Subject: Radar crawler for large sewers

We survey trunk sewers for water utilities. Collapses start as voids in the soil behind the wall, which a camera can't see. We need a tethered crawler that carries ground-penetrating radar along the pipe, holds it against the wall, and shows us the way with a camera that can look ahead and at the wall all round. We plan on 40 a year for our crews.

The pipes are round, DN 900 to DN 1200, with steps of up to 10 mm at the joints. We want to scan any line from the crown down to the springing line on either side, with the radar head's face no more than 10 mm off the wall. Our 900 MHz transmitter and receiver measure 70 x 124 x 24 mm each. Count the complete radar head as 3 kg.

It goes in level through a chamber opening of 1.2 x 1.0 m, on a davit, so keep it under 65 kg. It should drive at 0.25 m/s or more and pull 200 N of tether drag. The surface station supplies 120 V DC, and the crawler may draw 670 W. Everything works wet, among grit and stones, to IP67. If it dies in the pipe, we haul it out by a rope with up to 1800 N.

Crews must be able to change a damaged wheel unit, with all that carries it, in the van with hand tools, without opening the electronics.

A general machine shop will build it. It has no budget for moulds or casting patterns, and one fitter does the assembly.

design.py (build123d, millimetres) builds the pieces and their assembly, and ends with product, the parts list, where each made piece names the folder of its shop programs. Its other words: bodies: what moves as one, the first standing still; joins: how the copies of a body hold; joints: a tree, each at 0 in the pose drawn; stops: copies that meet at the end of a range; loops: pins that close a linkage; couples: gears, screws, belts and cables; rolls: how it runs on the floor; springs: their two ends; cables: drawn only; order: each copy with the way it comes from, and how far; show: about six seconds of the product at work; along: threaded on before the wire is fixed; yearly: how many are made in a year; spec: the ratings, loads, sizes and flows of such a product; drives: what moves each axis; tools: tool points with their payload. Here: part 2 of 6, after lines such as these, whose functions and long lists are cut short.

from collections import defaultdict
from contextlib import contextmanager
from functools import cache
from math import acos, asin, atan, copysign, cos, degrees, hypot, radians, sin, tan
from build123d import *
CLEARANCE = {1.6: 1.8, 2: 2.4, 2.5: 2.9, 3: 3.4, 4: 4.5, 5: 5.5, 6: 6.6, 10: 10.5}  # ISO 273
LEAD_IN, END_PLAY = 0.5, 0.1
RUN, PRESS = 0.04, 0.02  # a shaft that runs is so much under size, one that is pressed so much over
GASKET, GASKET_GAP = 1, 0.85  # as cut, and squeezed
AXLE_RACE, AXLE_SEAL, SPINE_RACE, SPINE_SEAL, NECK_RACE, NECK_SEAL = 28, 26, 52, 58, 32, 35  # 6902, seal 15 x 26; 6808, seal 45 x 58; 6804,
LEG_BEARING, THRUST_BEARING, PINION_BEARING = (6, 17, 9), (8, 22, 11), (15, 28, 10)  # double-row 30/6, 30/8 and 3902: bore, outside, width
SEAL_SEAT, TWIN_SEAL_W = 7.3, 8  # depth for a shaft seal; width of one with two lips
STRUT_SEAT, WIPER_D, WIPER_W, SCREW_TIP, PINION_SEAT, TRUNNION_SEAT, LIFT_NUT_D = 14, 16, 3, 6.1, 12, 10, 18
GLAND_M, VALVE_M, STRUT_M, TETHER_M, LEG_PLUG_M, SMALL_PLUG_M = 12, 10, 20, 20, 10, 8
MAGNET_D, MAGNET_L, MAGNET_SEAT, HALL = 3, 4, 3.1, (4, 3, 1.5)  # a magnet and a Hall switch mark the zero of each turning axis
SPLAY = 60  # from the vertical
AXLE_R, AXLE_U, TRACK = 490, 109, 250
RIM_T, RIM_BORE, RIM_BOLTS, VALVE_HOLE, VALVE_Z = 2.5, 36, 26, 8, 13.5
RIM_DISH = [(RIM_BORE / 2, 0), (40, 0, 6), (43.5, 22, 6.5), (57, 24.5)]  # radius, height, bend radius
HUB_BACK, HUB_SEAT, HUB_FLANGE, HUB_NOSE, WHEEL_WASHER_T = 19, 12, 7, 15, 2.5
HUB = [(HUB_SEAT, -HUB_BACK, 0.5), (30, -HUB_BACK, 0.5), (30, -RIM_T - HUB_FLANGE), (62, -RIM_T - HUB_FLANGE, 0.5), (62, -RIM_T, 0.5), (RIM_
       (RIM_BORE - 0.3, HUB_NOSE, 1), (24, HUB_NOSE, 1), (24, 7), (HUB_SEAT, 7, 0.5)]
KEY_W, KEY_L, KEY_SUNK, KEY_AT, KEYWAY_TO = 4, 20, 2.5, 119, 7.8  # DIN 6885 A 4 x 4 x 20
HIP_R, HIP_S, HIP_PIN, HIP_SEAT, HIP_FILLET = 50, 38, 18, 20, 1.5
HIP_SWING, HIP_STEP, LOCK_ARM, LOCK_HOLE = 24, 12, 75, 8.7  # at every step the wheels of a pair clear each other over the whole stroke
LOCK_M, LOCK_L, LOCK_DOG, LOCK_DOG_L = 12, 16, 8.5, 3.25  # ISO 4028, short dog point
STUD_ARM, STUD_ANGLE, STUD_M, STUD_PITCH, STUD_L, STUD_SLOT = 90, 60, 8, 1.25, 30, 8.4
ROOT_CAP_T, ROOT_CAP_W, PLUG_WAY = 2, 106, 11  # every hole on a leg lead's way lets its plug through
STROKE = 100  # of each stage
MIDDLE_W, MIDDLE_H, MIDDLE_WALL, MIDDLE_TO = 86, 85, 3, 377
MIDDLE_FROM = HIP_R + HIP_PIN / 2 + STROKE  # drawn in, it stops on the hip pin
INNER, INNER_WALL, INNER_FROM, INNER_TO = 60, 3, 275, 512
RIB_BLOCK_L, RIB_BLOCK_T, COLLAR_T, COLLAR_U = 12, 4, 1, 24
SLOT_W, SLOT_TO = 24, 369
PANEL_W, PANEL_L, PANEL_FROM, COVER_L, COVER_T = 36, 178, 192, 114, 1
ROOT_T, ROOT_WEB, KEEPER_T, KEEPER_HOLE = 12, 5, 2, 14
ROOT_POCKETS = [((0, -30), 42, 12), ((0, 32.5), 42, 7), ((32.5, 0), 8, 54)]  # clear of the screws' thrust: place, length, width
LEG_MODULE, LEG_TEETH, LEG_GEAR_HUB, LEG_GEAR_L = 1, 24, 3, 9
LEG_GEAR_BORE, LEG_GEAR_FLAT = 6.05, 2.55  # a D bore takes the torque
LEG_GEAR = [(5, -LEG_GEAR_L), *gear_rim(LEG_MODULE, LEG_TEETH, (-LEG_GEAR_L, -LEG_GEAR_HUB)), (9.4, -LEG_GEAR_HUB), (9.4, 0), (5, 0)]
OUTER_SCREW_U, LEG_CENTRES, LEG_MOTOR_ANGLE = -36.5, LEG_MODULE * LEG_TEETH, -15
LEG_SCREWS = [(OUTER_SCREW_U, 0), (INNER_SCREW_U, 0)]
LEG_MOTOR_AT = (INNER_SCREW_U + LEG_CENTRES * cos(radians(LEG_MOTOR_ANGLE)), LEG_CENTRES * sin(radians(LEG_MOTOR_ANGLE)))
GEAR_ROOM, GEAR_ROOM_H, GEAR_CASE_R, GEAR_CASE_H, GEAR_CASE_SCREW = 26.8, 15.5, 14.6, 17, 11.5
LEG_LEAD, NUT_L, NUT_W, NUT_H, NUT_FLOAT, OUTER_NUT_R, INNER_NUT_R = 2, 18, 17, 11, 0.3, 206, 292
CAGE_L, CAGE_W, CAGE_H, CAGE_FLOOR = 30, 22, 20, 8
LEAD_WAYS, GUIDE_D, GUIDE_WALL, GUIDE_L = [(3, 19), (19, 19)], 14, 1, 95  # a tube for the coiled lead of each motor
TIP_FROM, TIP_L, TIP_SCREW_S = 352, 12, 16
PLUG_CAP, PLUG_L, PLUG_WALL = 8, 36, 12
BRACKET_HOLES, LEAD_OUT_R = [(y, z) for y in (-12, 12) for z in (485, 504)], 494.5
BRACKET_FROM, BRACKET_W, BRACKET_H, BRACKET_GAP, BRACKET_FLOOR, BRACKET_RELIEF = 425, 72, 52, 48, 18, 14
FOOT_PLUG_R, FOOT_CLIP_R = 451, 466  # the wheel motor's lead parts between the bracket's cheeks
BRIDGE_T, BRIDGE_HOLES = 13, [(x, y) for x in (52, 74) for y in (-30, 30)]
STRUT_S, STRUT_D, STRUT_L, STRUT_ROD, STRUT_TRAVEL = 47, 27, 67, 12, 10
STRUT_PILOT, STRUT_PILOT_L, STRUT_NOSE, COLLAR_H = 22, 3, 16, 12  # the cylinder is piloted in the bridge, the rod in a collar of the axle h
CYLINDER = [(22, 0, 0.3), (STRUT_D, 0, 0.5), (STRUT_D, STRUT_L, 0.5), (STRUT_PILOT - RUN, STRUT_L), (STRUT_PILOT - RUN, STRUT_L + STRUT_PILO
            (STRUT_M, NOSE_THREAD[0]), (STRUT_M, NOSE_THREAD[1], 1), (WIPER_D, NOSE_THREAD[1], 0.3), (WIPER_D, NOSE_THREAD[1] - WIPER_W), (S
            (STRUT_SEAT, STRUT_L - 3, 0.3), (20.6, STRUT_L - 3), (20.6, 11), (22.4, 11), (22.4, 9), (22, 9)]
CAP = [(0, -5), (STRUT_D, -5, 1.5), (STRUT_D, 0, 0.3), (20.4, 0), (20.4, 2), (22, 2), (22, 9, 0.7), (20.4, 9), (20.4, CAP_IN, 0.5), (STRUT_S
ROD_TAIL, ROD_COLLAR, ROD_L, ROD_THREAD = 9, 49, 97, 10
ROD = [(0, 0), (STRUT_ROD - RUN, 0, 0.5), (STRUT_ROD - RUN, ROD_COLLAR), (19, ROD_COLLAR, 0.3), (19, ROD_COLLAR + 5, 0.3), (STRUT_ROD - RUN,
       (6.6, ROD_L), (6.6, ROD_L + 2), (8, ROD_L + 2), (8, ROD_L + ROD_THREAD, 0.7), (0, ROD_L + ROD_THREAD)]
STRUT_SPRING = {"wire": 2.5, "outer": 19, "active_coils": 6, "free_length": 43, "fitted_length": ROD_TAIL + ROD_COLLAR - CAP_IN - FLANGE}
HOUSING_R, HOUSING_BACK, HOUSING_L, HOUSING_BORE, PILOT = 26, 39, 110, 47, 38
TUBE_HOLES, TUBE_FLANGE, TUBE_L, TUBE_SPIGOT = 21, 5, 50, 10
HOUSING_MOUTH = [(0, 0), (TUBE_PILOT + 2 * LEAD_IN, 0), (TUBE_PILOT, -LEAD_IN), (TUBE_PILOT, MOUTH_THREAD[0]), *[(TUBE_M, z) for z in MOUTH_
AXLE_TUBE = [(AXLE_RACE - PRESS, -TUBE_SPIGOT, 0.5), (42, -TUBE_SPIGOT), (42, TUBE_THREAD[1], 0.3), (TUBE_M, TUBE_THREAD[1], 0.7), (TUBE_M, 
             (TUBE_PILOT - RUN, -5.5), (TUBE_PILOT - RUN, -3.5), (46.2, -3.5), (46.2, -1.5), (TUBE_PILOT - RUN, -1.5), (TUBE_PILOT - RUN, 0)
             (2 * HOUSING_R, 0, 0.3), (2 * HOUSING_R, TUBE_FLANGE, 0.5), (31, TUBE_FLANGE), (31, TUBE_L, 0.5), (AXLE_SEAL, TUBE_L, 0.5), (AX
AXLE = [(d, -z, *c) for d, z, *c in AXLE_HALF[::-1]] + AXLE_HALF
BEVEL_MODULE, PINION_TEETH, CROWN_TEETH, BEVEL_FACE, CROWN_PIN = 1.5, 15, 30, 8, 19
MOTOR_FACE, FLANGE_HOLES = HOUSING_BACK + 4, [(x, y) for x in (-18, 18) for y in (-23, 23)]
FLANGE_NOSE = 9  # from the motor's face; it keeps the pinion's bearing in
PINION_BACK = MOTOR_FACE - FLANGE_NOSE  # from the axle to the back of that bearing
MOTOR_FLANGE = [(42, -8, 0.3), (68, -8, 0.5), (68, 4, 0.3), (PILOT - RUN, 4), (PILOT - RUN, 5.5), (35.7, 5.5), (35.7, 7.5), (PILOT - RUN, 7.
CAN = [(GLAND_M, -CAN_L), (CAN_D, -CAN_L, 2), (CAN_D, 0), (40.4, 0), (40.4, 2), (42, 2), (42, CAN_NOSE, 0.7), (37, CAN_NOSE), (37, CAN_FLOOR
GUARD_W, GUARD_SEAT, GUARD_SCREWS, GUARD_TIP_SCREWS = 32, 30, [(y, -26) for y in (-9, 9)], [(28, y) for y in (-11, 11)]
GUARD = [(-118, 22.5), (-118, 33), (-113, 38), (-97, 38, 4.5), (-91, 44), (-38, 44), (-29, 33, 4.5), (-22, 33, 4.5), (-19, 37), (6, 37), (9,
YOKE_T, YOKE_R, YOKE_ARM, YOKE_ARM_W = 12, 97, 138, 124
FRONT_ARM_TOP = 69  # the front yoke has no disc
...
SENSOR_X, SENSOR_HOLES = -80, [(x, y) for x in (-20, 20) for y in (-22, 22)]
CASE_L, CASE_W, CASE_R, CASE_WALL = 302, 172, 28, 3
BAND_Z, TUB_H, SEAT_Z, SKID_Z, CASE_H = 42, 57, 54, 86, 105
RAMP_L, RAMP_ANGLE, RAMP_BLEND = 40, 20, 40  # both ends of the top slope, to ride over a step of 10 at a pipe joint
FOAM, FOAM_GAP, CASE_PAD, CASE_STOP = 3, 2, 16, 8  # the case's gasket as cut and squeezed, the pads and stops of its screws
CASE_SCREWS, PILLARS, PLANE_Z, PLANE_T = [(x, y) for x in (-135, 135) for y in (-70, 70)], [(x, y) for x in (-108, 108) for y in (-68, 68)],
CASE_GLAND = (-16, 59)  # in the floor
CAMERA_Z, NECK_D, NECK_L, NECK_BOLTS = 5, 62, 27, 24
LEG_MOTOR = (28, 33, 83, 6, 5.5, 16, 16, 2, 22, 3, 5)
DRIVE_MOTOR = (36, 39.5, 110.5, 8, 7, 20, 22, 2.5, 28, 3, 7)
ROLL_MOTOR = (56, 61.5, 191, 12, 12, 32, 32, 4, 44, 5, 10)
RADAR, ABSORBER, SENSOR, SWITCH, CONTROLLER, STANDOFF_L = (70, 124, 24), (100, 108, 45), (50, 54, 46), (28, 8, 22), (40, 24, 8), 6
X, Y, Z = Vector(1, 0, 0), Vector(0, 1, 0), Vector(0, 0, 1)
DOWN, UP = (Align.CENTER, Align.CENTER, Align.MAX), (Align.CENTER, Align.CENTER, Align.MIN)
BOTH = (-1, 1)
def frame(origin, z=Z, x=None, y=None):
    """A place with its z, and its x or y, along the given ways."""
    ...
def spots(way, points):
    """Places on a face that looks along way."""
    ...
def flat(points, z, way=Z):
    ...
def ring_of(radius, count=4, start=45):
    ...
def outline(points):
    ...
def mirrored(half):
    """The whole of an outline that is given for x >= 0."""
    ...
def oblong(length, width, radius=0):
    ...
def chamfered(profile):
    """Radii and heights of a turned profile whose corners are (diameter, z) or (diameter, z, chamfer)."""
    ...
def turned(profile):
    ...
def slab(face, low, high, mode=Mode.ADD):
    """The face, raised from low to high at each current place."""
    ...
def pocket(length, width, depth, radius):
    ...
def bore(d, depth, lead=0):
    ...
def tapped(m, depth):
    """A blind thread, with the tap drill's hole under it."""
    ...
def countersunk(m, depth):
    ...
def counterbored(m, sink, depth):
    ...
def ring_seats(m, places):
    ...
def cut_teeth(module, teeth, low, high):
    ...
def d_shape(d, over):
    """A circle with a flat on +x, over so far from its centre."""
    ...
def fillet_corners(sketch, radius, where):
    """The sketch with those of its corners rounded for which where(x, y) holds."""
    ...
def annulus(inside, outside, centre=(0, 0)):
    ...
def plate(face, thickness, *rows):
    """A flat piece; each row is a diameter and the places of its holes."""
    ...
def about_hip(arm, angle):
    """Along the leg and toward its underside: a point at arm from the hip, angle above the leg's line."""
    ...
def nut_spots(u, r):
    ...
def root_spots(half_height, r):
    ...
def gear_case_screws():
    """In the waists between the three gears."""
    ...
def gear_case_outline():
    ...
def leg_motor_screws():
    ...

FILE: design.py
@cache
def make_root_plate():
    x, y, ear = MIDDLE_W / 2 - MIDDLE_WALL - 0.15, MIDDLE_H / 2 - MIDDLE_WALL - 0.1, SLOT_W / 2 - 1
    d, _, _, _, _, _, pilot, pilot_h, _, thread, _ = LEG_MOTOR
    half = [(x, y, 2), (-x, y, 2), (-x, ear + 7, 1), (4 - x, ear + 7, 3), (4 - x, ear, 3.2), (OUTER_SCREW_U - 12, ear, 3)]
    with BuildPart() as part:
        slab(outline(half + [(u, -s, r) for u, s, r in half[::-1]]), 0, ROOT_T)
        with Locations(*flat(LEG_SCREWS, 0, -Z)):
            bore(*LEG_BEARING[1:], 0.3)
            bore(KEEPER_HOLE, ROOT_T)
        with Locations(*flat(LEAD_WAYS, ROOT_T)):
            bore(GUIDE_D + 0.1, ROOT_T, LEAD_IN)
        with Locations((*LEG_MOTOR_AT, ROOT_T)):
            bore(d + 0.3, ROOT_T - ROOT_WEB)
            bore(pilot + 0.1, ROOT_T - ROOT_WEB + pilot_h + 0.2)
            bore(11, ROOT_T)
        with Locations(*flat(leg_motor_screws(), 0, -Z)):
            countersunk(thread, ROOT_WEB)
        for at, *size in ROOT_POCKETS:
            with Locations((*at, ROOT_T)):
                pocket(*size, ROOT_T - 3, 3.2)
        with Locations(*root_spots(y, 0), *flat(gear_case_screws(), 0, -Z)):
            tapped(3, 8)
    return part.part


@cache
def make_bearing_keeper():
    return plate(gear_case_outline(), KEEPER_T, (KEEPER_HOLE, [*LEG_SCREWS, LEG_MOTOR_AT]), (CLEARANCE[3], gear_case_screws()))


@cache
def make_gear_case():
    """Packed with grease and bedded in sealant; its mouth lies on z = 0."""
    with BuildPart() as part:
        slab(gear_case_outline(), -GEAR_CASE_H, 0)
        with Locations(*LEG_SCREWS, LEG_MOTOR_AT):
            bore(GEAR_ROOM, GEAR_ROOM_H)
        with Locations(*gear_case_screws()):
            bore(CLEARANCE[3], GEAR_CASE_H)
    return part.part


@cache
def make_lead_guide():
    return plain_turned([(GUIDE_D - 2 * GUIDE_WALL, 0), (GUIDE_D, 0), (GUIDE_D, GUIDE_L), (GUIDE_D - 2 * GUIDE_WALL, GUIDE_L)])


@cache
def make_nut_cage():
    """Holds a lead nut endwise and against turning, and lets it float across. Its back lies on x = 0; its tongue is the leg's outer stop."""
    tongue = MIDDLE_FROM + ROOT_T - OUTER_NUT_R
    with BuildPart() as part:
        with BuildSketch(Plane.XZ):
            add(outline([(0, tongue), (CAGE_FLOOR, tongue), (CAGE_FLOOR, -CAGE_L / 2), (CAGE_H, -CAGE_L / 2), (CAGE_H, CAGE_L / 2), (0, CAGE_L / 2)]))
        extrude(amount=CAGE_W / 2, both=True)
        with Locations(frame((CAGE_H, 0, 0), X, x=Y)):
            pocket(NUT_W + 2 * NUT_FLOAT, NUT_L + END_PLAY, CAGE_H - CAGE_FLOOR, 1.6)
            pocket(9, CAGE_L, CAGE_H - CAGE_FLOOR, 0)
        with Locations(*nut_spots(0, 0)):
            bore(3, CAGE_FLOOR)
    return part.part


@cache
def make_leg_gear():
    with BuildPart() as part:
        turned(LEG_GEAR)
        cut_teeth(LEG_MODULE, LEG_TEETH, -LEG_GEAR_L, -LEG_GEAR_HUB)
        slab(d_shape(LEG_GEAR_BORE, LEG_GEAR_FLAT).rotate(Axis.Z, 90), -LEG_GEAR_L, 0, Mode.SUBTRACT)
    return part.part


@cache
def make_screw_block():
    """Carries the tip of the outer lead screw, which runs on z."""
    wall, tongue = -MIDDLE_W / 2 - OUTER_SCREW_U, SLOT_W / 2 - 0.2
    with BuildPart() as part:
        slab(outline([(5.5, -tongue, 2), (5.5, tongue, 2), (wall, tongue), (wall, 20), (wall - 4, 20, 1), (wall - 4, -20, 1), (wall, -20), (wall, -tongue)]), 0, TIP_L)
        with Locations((0, 0, TIP_L)):
            bore(SCREW_TIP, TIP_L)
        with Locations(*spots(-X, [(wall - 4, side * TIP_SCREW_S, TIP_L / 2) for side in BOTH])):
            bore(CLEARANCE[3], 4)
    return part.part


# ================================================================ Feet and wheels
@cache
def make_foot_bracket():
    """Its pad lies on x = 0, the bridge on z = 0."""
    length, pad = INNER_TO + PLUG_CAP - BRACKET_FROM, MIDDLE_TO + COLLAR_T + STROKE + 1 - BRACKET_FROM
    with BuildPart() as part:
        with BuildSketch(Plane.XZ):
            add(outline([(BRACKET_RELIEF, 0), (BRACKET_H, 0), (BRACKET_H, length - 32), (32, length), (0, length), (0, pad), (BRACKET_RELIEF, pad)]))
        extrude(amount=BRACKET_W / 2, both=True)
        with Locations(frame((BRACKET_H, 0, length / 2), X, x=Y)):
            pocket(BRACKET_GAP, length, BRACKET_H - BRACKET_FLOOR, 0)
        with Locations(*spots(X, [(BRACKET_FLOOR, y, r - BRACKET_FROM) for y, r in BRACKET_HOLES])):
            bore(CLEARANCE[6], BRACKET_FLOOR)
        with Locations(frame((BRACKET_FLOOR, 0, LEAD_OUT_R - BRACKET_FROM), X)):
            bore(PLUG_WAY, BRACKET_FLOOR, LEAD_IN)
        with Locations(frame((BRACKET_FLOOR, 0, FOOT_CLIP_R - BRACKET_FROM), X)):
            bore(3, BRACKET_FLOOR - BRACKET_RELIEF)
        with Locations(*flat([(u - INNER / 2, y) for u, y in BRIDGE_HOLES], 0, -Z)):
            tapped(5, 14)
        with Locations(*[frame((32, side * BRACKET_W / 2, length - 57), Y * side, x=X) for side in BOTH]):
            pocket(26, 58, 2, 10)
    return part.part


def strut_spots(z):
    return flat([(0, side * STRUT_S) for side in BOTH], z, -Z)


@cache
def make_strut_bridge():
    """The wheel motor passes through it on z."""
    foot, gap, r = INNER / 2 + BRACKET_RELIEF - AXLE_U, BRACKET_GAP / 2, STRUT_D / 2 + 1
    half = [(foot, BRACKET_W / 2, 2), (-30, BRACKET_W / 2, 12), (-r + 2, STRUT_S + r, r), (r, STRUT_S + r, r), (r, STRUT_S - r, r), (-8, STRUT_S - r, 8), (-18, gap, 8), (foot + 8, gap, 8)]
    with BuildPart() as part:
        slab(outline(half + [(x, -y, c) for x, y, c in half[::-1]]), 0, BRIDGE_T)
        with Locations(*strut_spots(0)):
            bore(STRUT_PILOT, STRUT_PILOT_L + 1, 0.3)
            bore(STRUT_M, BRIDGE_T)
        with Locations(*flat([(u - AXLE_U, y) for u, y in BRIDGE_HOLES], BRIDGE_T)):
            bore(CLEARANCE[5], BRIDGE_T)
    return part.part


def plain_turned(profile):
    with BuildPart() as part:
        turned(profile)
    return part.part


@cache
def make_strut_cylinder():
    return plain_turned(CYLINDER)


@cache
def make_strut_cap():
    with BuildPart() as part:
        turned(CAP)
        with Locations(*flat([(-9.5, 0), (9.5, 0)], -5, -Z)):  # for a pin spanner
            bore(3, 3)
    return part.part


@cache
def make_strut_rod():
    with BuildPart() as part:
        turned(ROD)
        with Locations(frame((0, 0, 0), -Z, x=X)):  # driver slot
            pocket(STRUT_ROD, 2.5, 2.5, 0)
    return part.part


def spring(sizes):
    """Drawn as a tube of the fitted length."""
    inside = sizes["outer"] - 2 * sizes["wire"]
    return plain_turned([(inside, 0), (sizes["outer"], 0), (sizes["outer"], sizes["fitted_length"]), (inside, sizes["fitted_length"])])


@cache
def make_strut_spring():
    return spring(STRUT_SPRING)


def tube_spots():
    return [frame((0, side * HOUSING_L / 2, 0), Y * side, x=X) for side in BOTH]


@cache
def make_axle_housing():
    """The axle runs on y."""
    with BuildPart() as part:
        with BuildSketch(Plane.XZ):
            add(outline(mirrored([(HOUSING_R, -HOUSING_BACK, 1), (HOUSING_R, HOUSING_R, HOUSING_R)])))
        extrude(amount=HOUSING_L / 2, both=True)
        with Locations(*[(0, side * (HOUSING_L / 2 - 9)) for side in BOTH]):
            slab(oblong(22, 18, 7), -HOUSING_BACK - COLLAR_H, -HOUSING_BACK)
        with Locations(tube_spots()[0]):
            bore(HOUSING_BORE, HOUSING_L)
        for place in tube_spots():
            revolve(place * (Plane.XZ * outline(chamfered(HOUSING_MOUTH))), Axis.Y, mode=Mode.SUBTRACT)
        with Locations(frame((0, 0, -HOUSING_BACK), -Z)):
            bore(PILOT, HOUSING_BACK - PINION_BACK + 0.3, LEAD_IN)
            bore(PINION_BEARING[1], HOUSING_BACK - PINION_BACK + PINION_BEARING[2])
            bore(26, HOUSING_BACK - 18)
        with Locations(*flat(FLANGE_HOLES, -HOUSING_BACK, -Z)):
            tapped(4, 9.5)
        with Locations(*strut_spots(-HOUSING_BACK - COLLAR_H)):
            bore(STRUT_ROD, COLLAR_H, 0.3)
        with Locations(*strut_spots(-HOUSING_BACK)):
            tapped(8, ROD_THREAD + 1.5)  # flat-bottomed, as the sealed gear room lies right under them
        with Locations(*spots(X, [(HOUSING_R, y, z) for y, z in GUARD_SCREWS])):
            tapped(3, 7)
    return part.part


@cache
def make_axle_tube():
    with BuildPart() as part:
        turned(AXLE_TUBE)
        with Locations(*flat(ring_of(TUBE_HOLES), TUBE_FLANGE)):  # for a pin spanner
            bore(4, 3)
    return part.part


@cache
def make_axle():
    with BuildPart() as part:
        turned(AXLE)
        with Locations(*[frame((HUB_SEAT / 2, 0, side * KEY_AT), X, x=Z) for side in BOTH]):
            pocket(KEY_L, KEY_W, KEY_SUNK, KEY_W / 2)
        with Locations(frame((8.5, 0, CROWN_PIN), X)):
            bore(4, 17)
    return part.part


@cache
def make_motor_flange():
    """The motor's face lies on z = 0."""
    with BuildPart() as part:
        turned(MOTOR_FLANGE)
        Box(2 * HOUSING_R, 80, 40, mode=Mode.INTERSECT)
        with Locations(*flat(FLANGE_HOLES, -8, -Z)):
            counterbored(4, 4, 12)
        with Locations(*flat(ring_of(DRIVE_MOTOR[8] / 2), FLANGE_NOSE)):
            counterbored(3, FLANGE_NOSE - 5, FLANGE_NOSE)
    return part.part


@cache
def make_motor_can():
    return plain_turned(CAN)


@cache
def make_motor_guard():
    """Lies in the axle housing's frame."""
    with BuildPart() as part:
        with BuildSketch(Plane.XZ):
            add(outline([(x, z, *r) for z, x, *r in GUARD]))
        extrude(amount=GUARD_W / 2, both=True)
        with Locations(frame((22.5, 0, -65), -X, x=Y)):
            pocket(GUARD_W - 6, 52, 18.5, 5)
        with Locations(*spots(X, [(37, y, z) for y, z in GUARD_SCREWS])):
            counterbored(3, 37 - GUARD_SEAT, 37 - HOUSING_R)
        with Locations(*flat(GUARD_TIP_SCREWS, GUARD[0][0], -Z)):
            tapped(3, 7)
    return part.part


@cache
def make_wheel_hub():
    """The wheel's middle plane is z = 0."""
    with BuildPart() as part:
        turned(HUB)
        with Locations((0, 0, 7)):
            slab(outline([(0, -KEY_W / 2), (KEYWAY_TO, -KEY_W / 2), (KEYWAY_TO, KEY_W / 2), (0, KEY_W / 2)]), -HUB_BACK - 7, 0, Mode.SUBTRACT)
        with Locations(*flat(ring_of(RIM_BOLTS), -RIM_T)):
            bore(5, HUB_FLANGE)
    return part.part


def rim_back():
    """The tyre's side of a rim half: the dish, one thickness further out."""
    at = [Vector(r, z + RIM_T) for r, z, *_ in RIM_DISH]
    out = [(b - a).normalized().cross(Z) for a, b in zip(at, at[1:])]
    moved = [p + (a + b) * (RIM_T / (1 + a.dot(b))) for p, a, b in zip(at, out[:1] + out, out + out[-1:])]
    return [(p.X, p.Y, radius) for p, radius in zip(moved, (0, RIM_DISH[1][2] + RIM_T, RIM_DISH[2][2] - RIM_T, 0))]


@cache
def make_rim_half():
    with BuildPart() as part:
        revolve(Plane.XZ * outline([(r, z + RIM_T, *c) for r, z, *c in RIM_DISH] + rim_back()[::-1]), Axis.Z)
        with Locations(*flat(ring_of(RIM_BOLTS), RIM_T)):
            bore(CLEARANCE[5], RIM_T)
        with Locations(frame((RIM_BOLTS, 0, VALVE_Z), -X)):  # the tyre is filled through it
            bore(VALVE_HOLE, RIM_BOLTS)
    return part.part


# ================================================================ Yokes, spine and top boxes
def on_yoke(side, r, s):
    """Where the point r along a leg and s toward its underside lies on the yoke."""
    return side * (r * sin(radians(SPLAY)) - s * cos(radians(SPLAY))), -r * cos(radians(SPLAY)) - s * sin(radians(SPLAY))


def hip_bolts():
    return [(a + x, b + y) for a, b in (on_yoke(side, HIP_R, HIP_S) for side in BOTH) for x, y in ring_of(HIP_BOLTS)]


def spine_dowels():
    return ring_of(SPINE_DOWELS, 2, 30) + ring_of(SPINE_DOWELS, 2, -30)


def yoke(face, end):
    """Its face toward the hull lies on z = 0, with y up."""
    slab(face, 0, YOKE_T)
    for side in BOTH:
        with BuildSketch(mode=Mode.PRIVATE) as slot:
            SlotArc(Edge.make_three_point_arc(*[on_yoke(side, *about_hip(STUD_ARM, STUD_ANGLE - HIP_SWING * k / 2)) for k in range(3)]), STUD_SLOT)
        slab(slot.sketch.face(), 0, YOKE_T, Mode.SUBTRACT)
    with Locations(frame((0, 0, 0), -Z)):
        bore(SPINE_D, SPINE_SEAT, LEAD_IN)
        bore(GLAND_M, YOKE_T)
    with Locations(*flat(ring_of(SPINE_BOLTS, 6, 0), YOKE_T)):
        countersunk(5, YOKE_T)
    with Locations(*flat([(x, y + BOX_Z) for x, y in BOX_PORTS[:4]], 0, -Z)):
        countersunk(4, YOKE_T)
    with Locations(*flat([on_yoke(side, HIP_R, HIP_S) for side in BOTH], 0, -Z)):
        bore(HIP_PIN, YOKE_T, HIP_FILLET)
    with Locations(*flat(hip_bolts(), 0, -Z)):
        bore(5, YOKE_T)
    with Locations(*flat([on_yoke(side, *about_hip(LOCK_ARM, 0)) for side in BOTH], 0, -Z)):
        bore(LOCK_M, YOKE_T)
    ring_seats(5, flat(ring_of(SPINE_BOLTS, 6, 0), SPINE_SEAT, -Z))
    with Locations(*flat(spine_dowels(), SPINE_SEAT, -Z)):
        bore(SPINE_DOWEL[0] + PRESS, SPINE_DOWEL_OUT + 0.8, 0.3)
    shackles = mirrored([SHACKLES[end]])
    with Locations(*flat(shackles, YOKE_T), *flat(shackles, 0, -Z)):
        bore(SHACKLE_HOLE, YOKE_T, 1)


def roll_stops():
    angle = radians(ROLL_SWING) + 2 * asin(DOWEL_D / 2 / ROLL_STOP_R)
    return [(side * ROLL_STOP_R * sin(angle), -ROLL_STOP_R * cos(angle)) for side in BOTH]


@cache
def make_yoke():
    with BuildSketch() as shape:
        Circle(YOKE_R)
        for side in BOTH:
            add(outline([(*on_yoke(side, r, s * YOKE_ARM_W / 2), c) for r, s, c in ((0, -1, 0), (YOKE_ARM, -1, 4), (YOKE_ARM, 1, 4), (0, 1, 0))][::-side]))
    with BuildPart() as part:
        yoke(fillet_corners(shape.sketch, 10, lambda x, y: abs(hypot(x, y) - YOKE_R) < 0.01 and abs(y) > 1), 1)
        with Locations(*flat(roll_stops(), 0, -Z)):
            bore(DOWEL_D - PRESS, YOKE_DOWEL[1], 0.3)
    return part.part


@cache
def make_front_yoke():
    x, top, slant = BOX_W / 2, BOX_Z + BOX_H / 2, radians(SPLAY)
    with BuildPart() as part:
        yoke(outline(mirrored([(0, -YOKE_ARM_W / 2 / sin(slant), 10), (*on_yoke(1, YOKE_ARM, YOKE_ARM_W / 2), 4), (*on_yoke(1, YOKE_ARM, -FRONT_ARM_TOP), 4),
                               (x, (FRONT_ARM_TOP - x * cos(slant)) / sin(slant), 10), (x, top - BOX_CHAMFER), (x - BOX_CHAMFER, top)])), -1)
    return part.part


@cache
def make_hip_pin():
    with BuildPart() as part:
        turned(HIP_PIN_SHAPE)
        fillet(part.edges().filter_by(GeomType.CIRCLE).filter_by_position(Axis.Z, -0.01, 0.01).sort_by(SortBy.RADIUS)[0], HIP_FILLET)
        with Locations(*flat(ring_of(HIP_BOLTS), -HIP_FLANGE_T, -Z)):
            countersunk(5, HIP_FLANGE_T)
    return part.part


@cache
def make_hip_washer():
    return plain_turned(HIP_WASHER)

@cache
def make_spine():
    with BuildPart() as part:
        turned(SPINE)
        with Locations(*[p for end in BOTH for p in flat(ring_of(SPINE_BOLTS, 6, 0), end * SPINE_END, Z * end)]):
            tapped(5, 14.5)
        with Locations(*[p for end in BOTH for p in flat(spine_dowels(), end * SPINE_END, Z * end)]):
            bore(SPINE_DOWEL[0] - PRESS, SPINE_DOWEL[1] - SPINE_DOWEL_OUT + 1, 0.3)
        with Locations(frame((-SPINE_BODY / 2, 0, TRUNK_X), -X, x=Z)):
            pocket(*SPINE_WINDOW[:2], SPINE_BODY / 2, SPINE_WINDOW[2])
        with Locations(*spots(Y, [(0, SPINE_BODY / 2, TRUNK_X + z) for z in CLAMP_SCREWS])):
            bore(3, SPINE_BODY / 2)
        with Locations(frame((SPINE_BODY / 2, 0, ROLL_GEAR_X + ROLL_GEAR_L / 2), X, x=Z)):
            pocket(ROLL_KEY_L, ROLL_KEY_W, ROLL_KEY_SUNK, ROLL_KEY_W / 2)
    return part.part


@cache
def make_trunk_saddle():
    """Lines the spine's window, which looks along y, and bends both trunks round to the clamp's seat on x."""
    (u, v), r, spine = SADDLE_BEND, TRUNK_BEND - TRUNK_D / 2, SPINE_BODY / 2
    hump = outline([(u - r, v + r, r), (u - r, 0), (spine, 0), (spine, -20), (spine + 1.5, -20), (CLAMP_SEAT, -11, TRUNK_BEND), (CLAMP_SEAT, v + r, r)])
    way = oblong(SPINE_WINDOW[1], SPINE_BODY).moved(Pos(1.8, v)).cut(hump)
    with BuildPart() as part:
        slab(hump, -CLAMP_L / 2, CLAMP_L / 2)
        Cylinder(spine, CLAMP_L, mode=Mode.SUBTRACT)
        with Locations(frame((0, 0, 0), Y, x=Z)):
            slab(oblong(SPINE_WINDOW[0] - 0.6, SPINE_WINDOW[1] - 0.6, SPINE_WINDOW[2]), 5, spine + 1)
        Cylinder(SPINE_BORE / 2 - 0.5, CLAMP_L, mode=Mode.SUBTRACT)
        slab(way.face(), -TRUNK_PITCH, TRUNK_PITCH, Mode.SUBTRACT)
        with Locations(*spots(X, [(CLAMP_SEAT, 0, z) for z in CLAMP_SCREWS])):
            bore(CLEARANCE[3], 10)
    return part.part


@cache
def make_trunk_clamp():
    """Its two grooves have flared mouths, and are shallower than the trunks."""
    with BuildPart() as part:
        slab(oblong(CLAMP_L, CLAMP_W, 2), 0, CLAMP_H)
        with Locations(*[frame((x * TRUNK_PITCH / 2, side * CLAMP_W / 2, TRUNK_D / 2 - CLAMP_BITE), Y * side) for x in BOTH for side in BOTH]):
            bore(TRUNK_D, CLAMP_W / 2, 1)
        Box(TRUNK_PITCH + TRUNK_D + 0.4, CLAMP_W, TRUNK_D, mode=Mode.SUBTRACT)
        with Locations(*flat([(x, 0) for x in CLAMP_SCREWS], CLAMP_H)):
            countersunk(3, CLAMP_H)
    return part.part


@cache
def make_spine_ring():
    return plain_turned(WEAR_RING(*SPINE_TRACK))


def box_section(slots=True):
    """Outline and hole of a top box: screw bosses in the corners and the roof, and slots for the board."""
    x, y, w = BOX_W / 2, BOX_H / 2, BOX_WALL
    slot = [(x - w, BOARD_SLOT), (x - w + 1.3, BOARD_SLOT), (x - w + 1.3, BOARD_SLOT + 2), (x - w, BOARD_SLOT + 2)] * slots
    return (mirrored([(x - 2, -y), (x, 2 - y), (x, y - BOX_CHAMFER), (x - BOX_CHAMFER, y)]),
            mirrored([(31, w - y), (31, -15), (33, -13), (x - w, -13), *slot, (x - w, 10), (30, 10), (28, 12), (28, y - w), (6, y - w), (3, 13)]))


def box_glands(end):
    return spots(-Y, [(0, -BOX_H / 2, z) for z in [TRUNK_GLAND] + [CAMERA_GLAND] * (end < 0)])


def leg_sockets():
    return [frame((side * x, -BOX_H / 2, z), -Y, y=Z) for side in BOTH for x, z in LEG_SOCKETS]


def box_sockets(end):
    return spots(X * -end, [(-end * BOX_W / 2, SOCKET_Y, z) for z in SOCKETS[end]])


def top_box(end):
    outside, hole = box_section()
    with BuildPart() as part:
        slab(outline(outside), 0, BOX_L)
        slab(outline(hole), 0, BOX_L, Mode.SUBTRACT)
        with Locations(*flat(BOX_PORTS, BOX_L), *flat(BOX_PORTS[:4], 0, -Z)):
            tapped(4, 9)
        with Locations(*box_glands(end), *box_sockets(end)):
            bore(GLAND_M, BOX_WALL)
        with Locations(*leg_sockets()):
            bore(LEG_PLUG_M, BOX_WALL)
    return part.part


@cache
def make_front_box():
    return top_box(-1)


@cache
def make_rear_box():
    return top_box(1)


def gasket(outside, hole, screws, m):
    with BuildPart() as part:
        slab(outside, 0, GASKET)
        slab(hole, 0, GASKET, Mode.SUBTRACT)
        with Locations(*flat(screws, GASKET)):
            bore(CLEARANCE[m], GASKET)
    return part.part


@cache
def make_box_gasket():
    return gasket(*map(outline, box_section(False)), BOX_PORTS, 4)


def lid(lower_half):
    x, y = BOX_W / 2 + LID_RIM, BOX_H / 2 + LID_RIM
    slab(outline(mirrored(lower_half + [(x, y - 13, 3), (x - 13, y, 3)])), 0, LID_T)
    with Locations(*flat(BOX_PORTS, LID_T)):
        countersunk(4, LID_T)
    with Locations(*flat(LID_RIM_HOLES, LID_T)):
        bore(3, LID_T)


@cache
def make_front_lid():
    """Reaches down to carry the camera."""
    r, drop = NECK_D / 2, CAMERA_Z - BOX_Z
    with BuildPart() as part:
        lid([(r, drop - r, r), (r, -BOX_H / 2 - 4, 6.5), (BOX_W / 2 + LID_RIM, -BOX_H / 2 - 4, 3)])
        with Locations(*flat([(x, y + drop) for x, y in ring_of(NECK_BOLTS)], 0, -Z)):
            countersunk(4, LID_T)
        with Locations((0, drop, LID_T)):
            bore(GLAND_M, LID_T)
            slab(annulus(14.6, 17.4), -1.5, 0, Mode.SUBTRACT)  # O-ring 30 x 2
    return part.part


@cache
def make_rear_lid():
    with BuildPart() as part:
        lid([(BOX_W / 2 + LID_RIM, BAIL_Z - BOX_Z - 12, 8)])
        with Locations((0, 0, LID_T)):
            bore(TETHER_M + 0.2, LID_T, LEAD_IN)  # for the tether's M20 bulkhead connector
        with Locations(*flat([(side * BAIL_W / 2, BAIL_Z - BOX_Z) for side in BOTH], LID_T)):
            bore(CLEARANCE[BAIL_D], LID_T)
        with Locations(*flat([LID_EARTH], 0, -Z)):  # the earth wire's own screw
            tapped(4, 5.1)
    return part.part


@cache
def make_tow_bail():
    """Its threaded ends begin on z = 0."""
    knee = BAIL_THREAD + BAIL_OUT
    arm = [(0, 0), (0, knee), (BAIL_ARM * sin(radians(BAIL_TILT)), knee + BAIL_ARM * cos(radians(BAIL_TILT)))]
    with BuildPart() as part:
        with BuildLine() as path:
            FilletPolyline(*[(-BAIL_W / 2, *p) for p in arm], *[(BAIL_W / 2, *p) for p in arm[::-1]], radius=BAIL_BEND)
        with BuildSketch(Plane((-BAIL_W / 2, 0, 0))):
            Circle(BAIL_D / 2)
        sweep(path=path.line)
    return part.part


# ================================================================ Hull
@cache
def make_drum():
    return plain_turned(DRUM)


def tie_points(end, sides=BOTH):
    """On an end plate: the screws of the power tray and of the tie bars."""
    return [(end * side * TIE_Y, k * TIE_Z - DRUM_DROP) for side in sides for k in (BOTH if side > 0 else (-1, 0, 1))]


def hull_end(end):
    """The drum's end lies on z = 0, the spine runs on z, y is up."""
    drum = lambda r: Wire.make_circle(r, Plane((0, -DRUM_DROP, 0)))
    saddle = lambda low: [outline([(side * x, y) for x, y in ((SADDLE_IN, low), (SADDLE_OUT, low), (SADDLE_OUT, DECK_Z), (SADDLE_IN, DECK_Z))][::side]) for side in BOTH]
    slab(fillet_corners(Face(drum(END_R)).fuse(*saddle(0)).clean(), 6.5, lambda x, y: 0 < y < DECK_Z - 1), 0, END_T)
    for face in saddle(16):
        slab(face.cut(Face(drum(END_R))).face(), -SADDLE_L, 0)
    slab(Face(drum(DRUM_SEAT / 2 - 0.1), [drum(DRUM_SEAT / 2 - 3)]), -3, 0)  # centres the drum
    slab(Face(drum(DRUM_RING / 2 + 1.35), [drum(DRUM_RING / 2 - 1.35)]), 0, 1.5, Mode.SUBTRACT)
    Cylinder(33, END_HUB, align=DOWN)
    with Locations(frame((0, 0, -END_HUB), -Z)):
        bore(SPINE_RACE - PRESS, 7, LEAD_IN)  # bearing 40 x 52 x 7
    with Locations((0, 0, END_T)):
        bore(SPINE_SEAL, TWIN_SEAL_W + 0.3, LEAD_IN)  # shaft seal 45 x 58 x 8
        bore(48, END_T + END_HUB)
    with Locations(*flat(tie_points(end), END_T)):
        countersunk(5, END_T)
    ring_seats(5, flat(tie_points(end), 0, -Z))
    with Locations(*spots(Y, [(side * DECK_SCREW_Y, DECK_Z, (END_T - SADDLE_L) / 2) for side in BOTH])):
        tapped(5, 12)


def hull_plugs():
    return [Location((x, y, END_T), (0, 0, turn)) for x, y, turn in HULL_PLUGS]


@cache
def make_hull_front():
    with BuildPart() as part:
        hull_end(-1)
        with Locations(*hull_plugs()):
            bore(SMALL_PLUG_M, END_T)
        with Locations(*flat([VALVE_AT], END_T)):
            bore(VALVE_M, END_T)
        slab(annulus(*FRONT_GROOVE[:2], (0, -DRUM_DROP)), END_T - FRONT_GROOVE[2], END_T, Mode.SUBTRACT)
    return part.part


def mount_points():
    return [(x, y - ROLL_CENTRES) for x, y in MOUNT_HOLES]


@cache
def make_hull_rear():
    with BuildPart() as part:
        hull_end(1)
        with Locations(*flat(mount_points(), END_T)):
            countersunk(5, END_T)
        ring_seats(5, flat(mount_points(), 0, -Z))
        with Locations(frame((0, -ROLL_CENTRES, 0), -Z)):
            bore(PINION_SEAT, 7, 0.3)  # the pinion's bush
        with Locations((0, -ROLL_STOP_R, END_T)):
            bore(DOWEL_D - PRESS, HULL_DOWEL[1], 0.3)
    return part.part


@cache
def make_tie_bar():
    with BuildPart() as part:
        Box(TIE, TIE, DRUM_L, align=UP)
        with Locations(frame((0, 0, 0), -Z), frame((0, 0, DRUM_L))):
            tapped(5, 12)
        with Locations(*spots(X, [(TIE / 2, 0, TRAY_X + x - DRUM_X[-1]) for x in TRAY_SCREWS])):
            bore(4, TIE)
    return part.part


def tray_points():
    return [(x, side * TIE_Z) for x in TRAY_SCREWS for side in BOTH]


POWER_UNITS = (("Converter", CONVERTER_AT, CONVERTER_HOLES), ("Computer", COMPUTER_AT, COMPUTER_HOLES), ("Fuse block", FUSES_AT, FUSES_HOLES), ("Brake chopper", CHOPPER_AT, CHOPPER_HOLES))


@cache
def make_power_tray():
    """Leads its units' heat into both end plates through its whole section; units, ends and the drum's seats are bedded in heat paste."""
    with BuildPart() as part:
        with Locations((DRUM_X[-1] + DRUM_L / 2, 0)):
            Box(DRUM_L, TRAY_H, TIE, align=DOWN)
        with Locations(*[frame((DRUM_X[end], y + DRUM_DROP, -TIE / 2), X * end) for end in BOTH for _, y in tie_points(end, [-1])]):
            tapped(5, 12)
        with Locations(*[(a + x, b + y) for _, (a, b), holes in POWER_UNITS for x, y in holes], *[(TRUNK_X + x, TRAY_CLAMP_Z + DRUM_DROP) for x in CLAMP_SCREWS]):
            bore(3, TIE)
        with Locations(TRAY_EARTH):
            bore(4, TIE)
        with Locations(*TRAY_WAYS):
            bore(TRAY_WAY, TIE)
        with Locations(frame((ROLL_GEAR_X + ROLL_GEAR_L - ROLL_GEAR_W / 2, DRUM_DROP, -TIE), -Z, x=X)):  # clears the roll gear
            pocket(ROLL_GEAR_W + 4, 24, 1, 4.5)
    return part.part


@cache
def make_board_tray():
    with BuildPart() as part:
        slab(oblong(TRAY_L, TRAY_H, 4), -BOARD_TRAY_T, 0)
        with Locations(*tray_points()):
            bore(CLEARANCE[4], BOARD_TRAY_T)
        with Locations(*[(-x, -y) for x, y in BOARD_HOLES]):
            bore(3, BOARD_TRAY_T)
        pocket(140, 48, BOARD_TRAY_T, 10)
    return part.part


def board_outline():
    half = [(HEADER_X, BAY_W / 2), (BOARD_L / 2, BAY_W / 2), (BOARD_L / 2, BOARD_W / 2), (-BOARD_L / 2, BOARD_W / 2)]
    return half + [(x, -y) for x, y in half[::-1]]


@cache
def make_driver_board():
    with BuildPart() as part:
        slab(outline(board_outline()), 0, BOARD_T)
        with Locations(*flat(BOARD_HOLES, BOARD_T)):
            bore(3.2, BOARD_T)
        with Locations(*flat(HEADER_PEGS, BOARD_T)):
            bore(3, BOARD_T)
        with Locations(*flat(AUX_PEGS, BOARD_T)):
            bore(AUX_PEG_D, BOARD_T)
    return part.part


@cache
def make_roll_gear():
    with BuildPart() as part:
        turned(ROLL_GEAR)
        cut_teeth(ROLL_MODULE, ROLL_TEETH, ROLL_GEAR_L - ROLL_GEAR_W, ROLL_GEAR_L)
        slab(outline([(0, -ROLL_KEY_W / 2), (ROLL_KEYWAY_TO, -ROLL_KEY_W / 2), (ROLL_KEYWAY_TO, ROLL_KEY_W / 2), (0, ROLL_KEY_W / 2)]), 0, ROLL_GEAR_L, Mode.SUBTRACT)
        slab(annulus(*ROLL_GEAR_WEB[:2]), ROLL_GEAR_L - ROLL_GEAR_WEB[2], ROLL_GEAR_L, Mode.SUBTRACT)
        with Locations(frame((0, 29, 5), Y)):
            bore(5, 10)
        with Locations(frame((0, -ROLL_INDEX_R, 0), -Z)):
            bore(MAGNET_SEAT, MAGNET_L)
    return part.part


@cache
def make_roll_pinion():
    with BuildPart() as part:
        turned(ROLL_PINION)
        cut_teeth(ROLL_MODULE, ROLL_PINION_TEETH, *ROLL_PINION_FACE)
        with Locations(frame((9.5, 0, ROLL_PIN_AT), X)):
            bore(4, 19)
    return part.part


@cache
def make_roll_mount():
    height = DRUM_X[1] - MOUNT_X
    with BuildPart() as part:
        slab(oblong(MOUNT_W, MOUNT_H, 3), 0, MOUNT_T)
        with Locations(*[(side * (MOUNT_W / 2 - 5), 0) for side in BOTH]):
            slab(oblong(10, 38, 2), MOUNT_T, height)
        with Locations(frame((0, 0, 0), -Z)):
            bore(ROLL_MOTOR[6] + 0.1, MOUNT_T, LEAD_IN)
        with Locations(*flat(ring_of(ROLL_MOTOR[8] / 2), MOUNT_T)):
            bore(CLEARANCE[5], MOUNT_T)
        with Locations(*flat(MOUNT_HOLES, height)):
            tapped(5, 12)
    return part.part


@cache
def make_hull_skirt():
    """An angle with its corner on z; the flange that lies under the deck runs along x."""
    with BuildPart() as part:
        slab(outline([(0, 0), (SKIRT_W, 0), (SKIRT_W, SKIRT_T), (SKIRT_T, SKIRT_T), (SKIRT_T, SKIRT_H), (0, SKIRT_H)]), -SKIRT_L / 2, SKIRT_L / 2)
        with Locations(*spots(-Y, [(SADDLE_OUT - SKIRT_Y, 0, z) for z in SKIRT_SCREWS])):
            bore(3, SKIRT_T)
    return part.part


# ================================================================ Lift
def block_points(y):
    return [(PIVOT_X + x, side * y) for x in BLOCK_SCREWS for side in BOTH]


def track_points(y):
    return [(PIVOT_X + x, side * y) for x in TRACK_SCREWS for side in BOTH]


def ear_points():
    return [(x, side * EAR_Y) for x in (LIFT_MOTOR_X + 4, THRUST_X + THRUST_T / 2) for side in BOTH]


def under_deck():
    """Screws that go up through the deck."""
    return block_points(INNER_BAR_Y + INNER_BAR_T / 2) + track_points(LOW_TRACK_Y + INNER_BAR_T / 2) + ear_points()


def deck_screws():
    return [(DRUM_X[end] + end * (END_T - SADDLE_L) / 2, side * DECK_SCREW_Y) for end in BOTH for side in BOTH]


def skirt_screws():
    return [(SKIRT_FROM + SKIRT_L / 2 + x, side * SKIRT_Y) for x in SKIRT_SCREWS for side in BOTH]


def switch_screws():
    return [(SWITCH_AT[0] + x, SWITCH_AT[1]) for x in SWITCH_SCREWS]


def windows(rows, depth):
    for x0, x1, y0, y1 in rows:
        with Locations(*[((x0 + x1) / 2, side * (y0 + y1) / 2, depth) for side in BOTH]):
            pocket(x1 - x0, y1 - y0, depth, 6)


@cache
def make_deck():
    with BuildPart() as part:
        with Locations((sum(DECK_X) / 2, 0)):
            slab(oblong(DECK_X[1] - DECK_X[0], DECK_W, 3), 0, DECK_T)
        for start, width in DECK_WINDOWS:
            with Locations((DECK_X[1], 0, DECK_T)):
                pocket(2 * (DECK_X[1] - start), width, DECK_T, 2)
        windows([(-100, -44, 34, 82)], DECK_T)
        with Locations(*flat(under_deck(), 0, -Z)):
            countersunk(4, DECK_T)
        with Locations(*flat(switch_screws(), 0, -Z), *flat(skirt_screws(), DECK_T)):
            countersunk(3, DECK_T)
        with Locations(*flat(deck_screws(), DECK_T)):
            countersunk(5, DECK_T)
    return part.part


def bar_outline():
    """A scissor bar with a boss at each of its three pivots."""
    with BuildSketch(mode=Mode.PRIVATE) as shape:
        Rectangle(BAR_L, BAR_DEPTH)
        with GridLocations(BAR_L / 2, 0, 3, 1):
            Circle(BOSS_R)
    return fillet_corners(shape.sketch, 8, lambda x, y: abs(abs(y) - BAR_DEPTH / 2) < 0.01)


def rod_socket(points):
    """A rod's end is drawn to the floor of this socket by a screw from outside."""
    with Locations(*flat(points, 0, -Z)):
        bore(JOURNAL, SOCKET_DEPTH, 0.3)
    with Locations(*flat(points, OUTER_BAR_T)):
        countersunk(4, OUTER_BAR_T)


@cache
def make_outer_bar():
    with BuildPart() as part:
        slab(bar_outline(), 0, OUTER_BAR_T)
        rod_socket([(k * BAR_L / 2, 0) for k in (-1, 0, 1)])
        for start, end in BAR_POCKETS:
            with Locations(*[frame((side * (start + end) / 2, BAR_DEPTH / 2, OUTER_BAR_T / 2), Y, x=X) for side in BOTH]):
                pocket(end - start, OUTER_BAR_T - 2 * BAR_WALL, BAR_DEPTH - BAR_WALL, 3.5)
        with Locations(*[frame((side * BAR_L / 2, BOSS_R, z), Y, x=X) for side in BOTH for z in KNUCKLE_SEAMS]):
            pocket(2 * BOSS_R, 1.8, 1.5, 0)
    return part.part


def brace_points():
    return [(end * BRACE_AT + x, 0) for end in BOTH for x in BRACE_SCREWS]


@cache
def make_inner_bar():
    with BuildPart() as part:
        slab(bar_outline(), 0, INNER_BAR_T)
        with Locations(*flat([(k * BAR_L / 2, 0) for k in (-1, 0, 1)], INNER_BAR_T)):
            bore(BUSH_SEAT, INNER_BAR_T, 0.3)
        with Locations(*flat(brace_points(), INNER_BAR_T)):
            countersunk(3, INNER_BAR_T)
    return part.part


@cache
def make_cross_brace():
    with BuildPart() as part:
        Box(BRACE_W, BRACE_T, 2 * INNER_BAR_Y)
        with Locations(*[p for side in BOTH for p in flat([(x, 0) for x in BRACE_SCREWS], side * INNER_BAR_Y, Z * side)]):
            tapped(3, 7.5)
    return part.part


@cache
def make_cross_rod():
    return plain_turned(CROSS_ROD)


@cache
def make_centre_pin():
    return plain_turned(CENTRE_PIN)


@cache
def make_roller():
    return plain_turned(ROLLER)


def pivot_block(thickness):
    """The pivot runs on z, the foot lies under it."""
    slab(outline(mirrored([(18, -PIVOT_H), (18, -2, 2), (BOSS_R, -2, 3.2), (BOSS_R, BOSS_R, BOSS_R - 1.5)])), 0, thickness)
    with Locations(*spots(-Y, [(x, -PIVOT_H, thickness / 2) for x in BLOCK_SCREWS])):
        tapped(4, 8)


@cache
def make_pivot_block():
    with BuildPart() as part:
        pivot_block(INNER_BAR_T)
        with Locations((0, 0, INNER_BAR_T)):
            bore(BUSH_SEAT, INNER_BAR_T, 0.3)
    return part.part


@cache
def make_top_block():
    with BuildPart() as part:
        pivot_block(OUTER_BAR_T)
        rod_socket([(0, 0)])
        with Locations(*[frame((side * 18, -8, OUTER_BAR_T / 2), X * side) for side in BOTH]):
            bore(4.2, 1.5)
    return part.part


@cache
def make_track():
    with BuildPart() as part:
        slab(outline(mirrored(TRACK_OUTLINE)), 0, INNER_BAR_T)
        with Locations((0, 0, INNER_BAR_T)):
            pocket(TRACK_TRAVEL + ROLLER_D, ROLLER_D, INNER_BAR_T, ROLLER_D / 2)
        with Locations(*spots(-Y, [(x - sum(SLIDE) / 2, -PIVOT_H, INNER_BAR_T / 2) for x in TRACK_SCREWS])):
            tapped(4, 8)
        with Locations(*spots(Y, [(k * TRACK_TRAVEL / 3, 11, INNER_BAR_T / 2) for k in (-1, 0, 1)])):  # to flush the slot
            bore(3.2, 11)
        with Locations(*flat(TRACK_COVER_SCREWS, INNER_BAR_T)):
            bore(3, INNER_BAR_T)
    return part.part


@cache
def make_track_cover():
    """Keeps stones out of a low track; the roller is greased through its hole."""
    return plate(outline(mirrored(TRACK_OUTLINE)), COVER_T, (CLEARANCE[3], TRACK_COVER_SCREWS), (JOURNAL, [(TRACK_TRAVEL / 2, 0)]))


def rail_bush_spots():
    return flat(RAILS, CROSSHEAD_T / 2) + flat(RAILS, CROSSHEAD_T / 2 - CROSSHEAD_L, -Z)


@cache
def make_crosshead():
    """The lead screw runs on z, the pivots on x."""
    reach, lift, (x, y) = INNER_BAR_Y - END_PLAY, PIVOT_Z - LIFT_SCREW_Z, RAILS[1]
    with BuildPart() as part:
        slab(outline(mirrored([(x + 10, y - 9, 3), (x + 10, lift - 8, 6.5), (reach, lift - 8), (reach, lift + 8)])), -CROSSHEAD_T / 2, CROSSHEAD_T / 2)
        with Locations(*RAILS):
            slab(oblong(20, 18, 3), CROSSHEAD_T / 2 - CROSSHEAD_L, 0)
        with Locations(*rail_bush_spots()):
            bore(RAIL_D + 2, CROSSHEAD_L, 0.3)
        with Locations((0, 0, CROSSHEAD_T / 2)):
            bore(LIFT_NUT_D, CROSSHEAD_T, LEAD_IN)
        with Locations(*flat([(x, 0) for x in LIFT_NUT_HOLES], CROSSHEAD_T / 2)):
            tapped(4, 9)
        with Locations(*[frame((side * reach, lift, 0), X * side) for side in BOTH]):
            bore(JOURNAL, CROSS_PIN_IN + 1, 0.3)
    return part.part


def deck_bridge(radius, thickness):
    """Spans the deck's window; the lead screw runs on z."""
    seat = DECK_Z + DECK_T - LIFT_SCREW_Z
    slab(outline(mirrored([(14, -15), (35, -12), (35, seat, 3.2), (EAR_Y + 6, seat), (EAR_Y + 6, 5, 2), (radius, 5, 4.5), (radius, radius, radius - 10)])), 0, thickness)
    with Locations(*spots(-Y, [(side * EAR_Y, seat, thickness / 2) for side in BOTH])):
        tapped(4, 8)


@cache
def make_lift_motor_bracket():
    with BuildPart() as part:
        deck_bridge(18, 8)
        with Locations(frame((0, 0, 0), -Z)):
            bore(DRIVE_MOTOR[6] + 0.1, 3, 0.3)
            bore(10, 8)
        with Locations(*flat(ring_of(DRIVE_MOTOR[8] / 2), 8)):
            countersunk(3, 8)
        with Locations(*flat(RAILS, 8)):
            bore(RAIL_D + PRESS, RAIL_IN + 0.3, 0.3)
    return part.part


@cache
def make_thrust_block():
    with BuildPart() as part:
        deck_bridge(15, THRUST_T)
        with Locations(frame((0, 0, 0), -Z)):
            bore(*THRUST_BEARING[1:], LEAD_IN)
            bore(18, THRUST_T)
        with Locations(*flat(THRUST_SCREWS, 0, -Z)):
            tapped(3, 9)
        with Locations(*flat(RAILS, 0, -Z)):
            bore(RAIL_D + PRESS, RAIL_IN + 0.3, 0.3)
    return part.part


@cache
def make_thrust_keeper():  # takes the screw's thrust when the lift is pulled down
    with BuildPart() as part:
        slab(oblong(41, 28, 4), 0, THRUST_KEEPER_T)
        with Locations((0, 0, THRUST_KEEPER_T)):
            bore(18, THRUST_KEEPER_T)
        with Locations(*flat(THRUST_SCREWS, THRUST_KEEPER_T)):
            countersunk(3, THRUST_KEEPER_T)
    return part.part


def hanger_points():
    return [(ANTENNA_X + x, side * HANGER_Y) for x in HANGER_SCREWS for side in BOTH]


def over_top():
    """Screws that go down through the top plate."""
    return block_points(OUTER_BAR_Y + OUTER_BAR_T / 2) + track_points(INNER_BAR_Y + INNER_BAR_T / 2)


def sensor_points():
    return [(SENSOR_X + x, y) for x, y in SENSOR_HOLES]


def float_seats(z):
    with Locations(*flat([(ANTENNA_X + x, 0) for x in FLOAT_RODS], z)):
        bore(FLOAT_ROD_D + 2, z, 0.3)


@cache
def make_top_plate():
    with BuildPart() as part:
        with Locations((sum(TOP_X) / 2, 0)):
            slab(oblong(TOP_X[1] - TOP_X[0], TOP_W, 3), 0, TOP_T)
        windows([(-120, -14, 42, 102), (-2, 136, 74, 102)], TOP_T)
        with Locations((86, 0, TOP_T)):
            pocket(100, 96, TOP_T, 6)
        float_seats(TOP_T)
        with Locations(*flat(over_top() + hanger_points() + sensor_points(), TOP_T)):
            countersunk(4, TOP_T)
    return part.part


# ================================================================ Antenna and its mount
@cache
def make_hanger():
    with BuildPart() as part:
        slab(oblong(HANGER_L, HANGER_H), -HANGER_T / 2, HANGER_T / 2)
        with Locations((0, 5, HANGER_T / 2)):
            pocket(HANGER_L - 24, HANGER_H - 36, HANGER_T, 4.5)
        with Locations(*flat([(-12, -30), (12, -30)], HANGER_T / 2)):
            bore(8, HANGER_T)
        with Locations(*[frame((x, side * HANGER_H / 2, 0), Y * side) for x in HANGER_SCREWS for side in BOTH]):
            tapped(4, 8)
    return part.part


def junction_points():
    return [(JUNCTION_X + z, y) for y, z in JUNCTION_FEET]


@cache
def make_shelf():
    front, back = JUNCTION_X + 10, ANTENNA_X + HANGER_L / 2
    with BuildPart() as part:
        with Locations(((front + back) / 2, 0)):
            slab(oblong(back - front, JUNCTION_W + 4, 3), 0, SHELF_T)
        with Locations((JUNCTION_X + 32, 0, SHELF_T)):
            pocket(30, 40, SHELF_T, 6)
        float_seats(SHELF_T)
        with Locations(*flat(hanger_points() + junction_points(), 0, -Z)):
            countersunk(4, SHELF_T)
    return part.part


def junction_spots(sink=0):
    return [frame((side * (JUNCTION_W / 2 - sink), 0, z), X * side, y=Y) for side, places in ((1, JUNCTION_GLANDS), (-1, JUNCTION_GLANDS[:1])) for z in places]


def junction_cavity():
    x, y = JUNCTION_W / 2 - 4, JUNCTION_H / 2 - 4
    return outline(mirrored([(x - 6, -y, 4.5), (x - 6, y, 4.5)]))


@cache
def make_junction_box():
    """Its mouth lies on z = 0, with y up."""
    with BuildPart() as part:
        slab(oblong(JUNCTION_W, JUNCTION_H, 3), 0, JUNCTION_L)
        slab(junction_cavity(), 0, JUNCTION_DEPTH, Mode.SUBTRACT)
        with Locations(*flat(JUNCTION_PORTS, 0, -Z)):
            tapped(3, 7)
        with Locations(*spots(-Y, [(x, -JUNCTION_H / 2, z) for x, z in JUNCTION_FEET])):
            tapped(4, 8)
        with Locations(*junction_spots()):
            bore(15, JUNCTION_RECESS)
            bore(SMALL_PLUG_M, 10)
    return part.part


@cache
def make_junction_lid():
    with BuildPart() as part:
        slab(oblong(JUNCTION_W, JUNCTION_H, 3), 0, JUNCTION_LID)
        with Locations(*flat(JUNCTION_PORTS, JUNCTION_LID)):
            countersunk(3, JUNCTION_LID)
    return part.part


@cache
def make_junction_gasket():
    return gasket(oblong(JUNCTION_W, JUNCTION_H, 3), junction_cavity(), JUNCTION_PORTS, 3)


@cache
def make_float_rod():
    return plain_turned(FLOAT_ROD)


@cache
def make_float_vane():
    front, back = SENSOR_X + SENSOR[0] / 2 + VANE_GAP - ANTENNA_X, FLOAT_RODS[1] + VANE_W / 2
    return plate(oblong(back - front, VANE_W, 2).moved(Pos((front + back) / 2, 0)), VANE_T, (FLOAT_ROD_D + 0.2, [(x, 0) for x in FLOAT_RODS]))

@cache
def make_float_spring():
    return spring(FLOAT_SPRING)


@cache
def make_rocker_spring():
    return spring(ROCK_SPRING)


@cache
def make_float_head():
    """The corners of its top are the rocker's stops."""
    with BuildPart() as part:
        Box(HEAD_L, HEAD_W, HEAD_H, align=UP)
        with Locations(*flat([(x, 0) for x in FLOAT_RODS], 0, -Z)):
            bore(FLOAT_ROD_D, FLOAT_SOCKET, 0.3)
        with Locations(*flat([(x, 0) for x in FLOAT_RODS], HEAD_H)):
            countersunk(5, HEAD_H)
        with Locations(*flat([(x, 0) for x in ROCK_SPRINGS], HEAD_H)):
            bore(ROCK_SPRING["outer"] + 1, ROCK_POCKET)
        with Locations(frame((0, HEAD_W / 2, ROCK_H), Y)):
            bore(JOURNAL, HEAD_W, 0.3)
    return part.part


def rocker_points():
    return [(x, side * (ROCK_BLOCK_Y + INNER_BAR_T / 2)) for x in BLOCK_SCREWS for side in BOTH]


@cache
def make_cradle():
    with BuildPart() as part:
        slab(oblong(CRADLE_L, CRADLE_W, 3), 0, CRADLE_T)
        windows([(-72, -24, 14, 47), (24, 72, 14, 47)], CRADLE_T)
        with Locations(*flat([CASE_GLAND], CRADLE_T)):
            bore(20, CRADLE_T)
        with Locations(*flat(rocker_points(), CRADLE_T)):
            countersunk(4, CRADLE_T)
        with Locations(*flat(CRADLE_HOLES, 0, -Z)):
            countersunk(5, CRADLE_T)
    return part.part


@cache
def make_antenna_pad():
    return plate(oblong(CRADLE_L, CRADLE_W, 3), GASKET, (CLEARANCE[5], CRADLE_HOLES), (20, [CASE_GLAND]))


def case_outline(inset):
    return oblong(CASE_L - 2 * inset, CASE_W - 2 * inset, CASE_R - inset)


def case_solid(inset, low, high, below=0):
    """A layer of the antenna's case; its lower edge may be rounded."""
    solid = Solid.extrude(case_outline(inset).moved(Pos(0, 0, low)), Z * (high - low))
    return solid.fillet(below, solid.edges().group_by(Axis.Z)[0]) if below else solid


def case_roof(inset, low, high, shoulder):
    """The top layer: a ramp at each end, and round shoulders along the sides."""
    half = CASE_W / 2 - inset
    side = outline(mirrored([(CASE_L / 2 + 5, 0), (CASE_L / 2 + 5, high - (RAMP_L + 5) * tan(radians(RAMP_ANGLE))), (CASE_L / 2 - RAMP_L, high, RAMP_BLEND)]))
    ramped = Solid.extrude(Plane.XZ.offset(half) * side, Y * 2 * half)
    ridges = [edge for edge in ramped.edges() if abs(edge.center().Y) > 1 and edge.center().Z > TUB_H]
    return (ramped.fillet(shoulder, ridges) & case_solid(inset, low, high + 1)).solid()


def case_pad(x, y):
    """Round toward the inside, and run out square into the wall."""
    out = (Vector(x, y) - Vector(copysign(CASE_L / 2 - CASE_R, x), copysign(CASE_W / 2 - CASE_R, y))).normalized()
    return oblong(2 * CASE_PAD, CASE_PAD, CASE_PAD / 2).moved(frame(Vector(x, y) + out * CASE_PAD / 2, x=out))


def case_room():
    """The inside of the case at its seam, with a pad for each screw."""
    return case_outline(5.5).cut(*[case_pad(x, y) for x, y in CASE_SCREWS]).face()
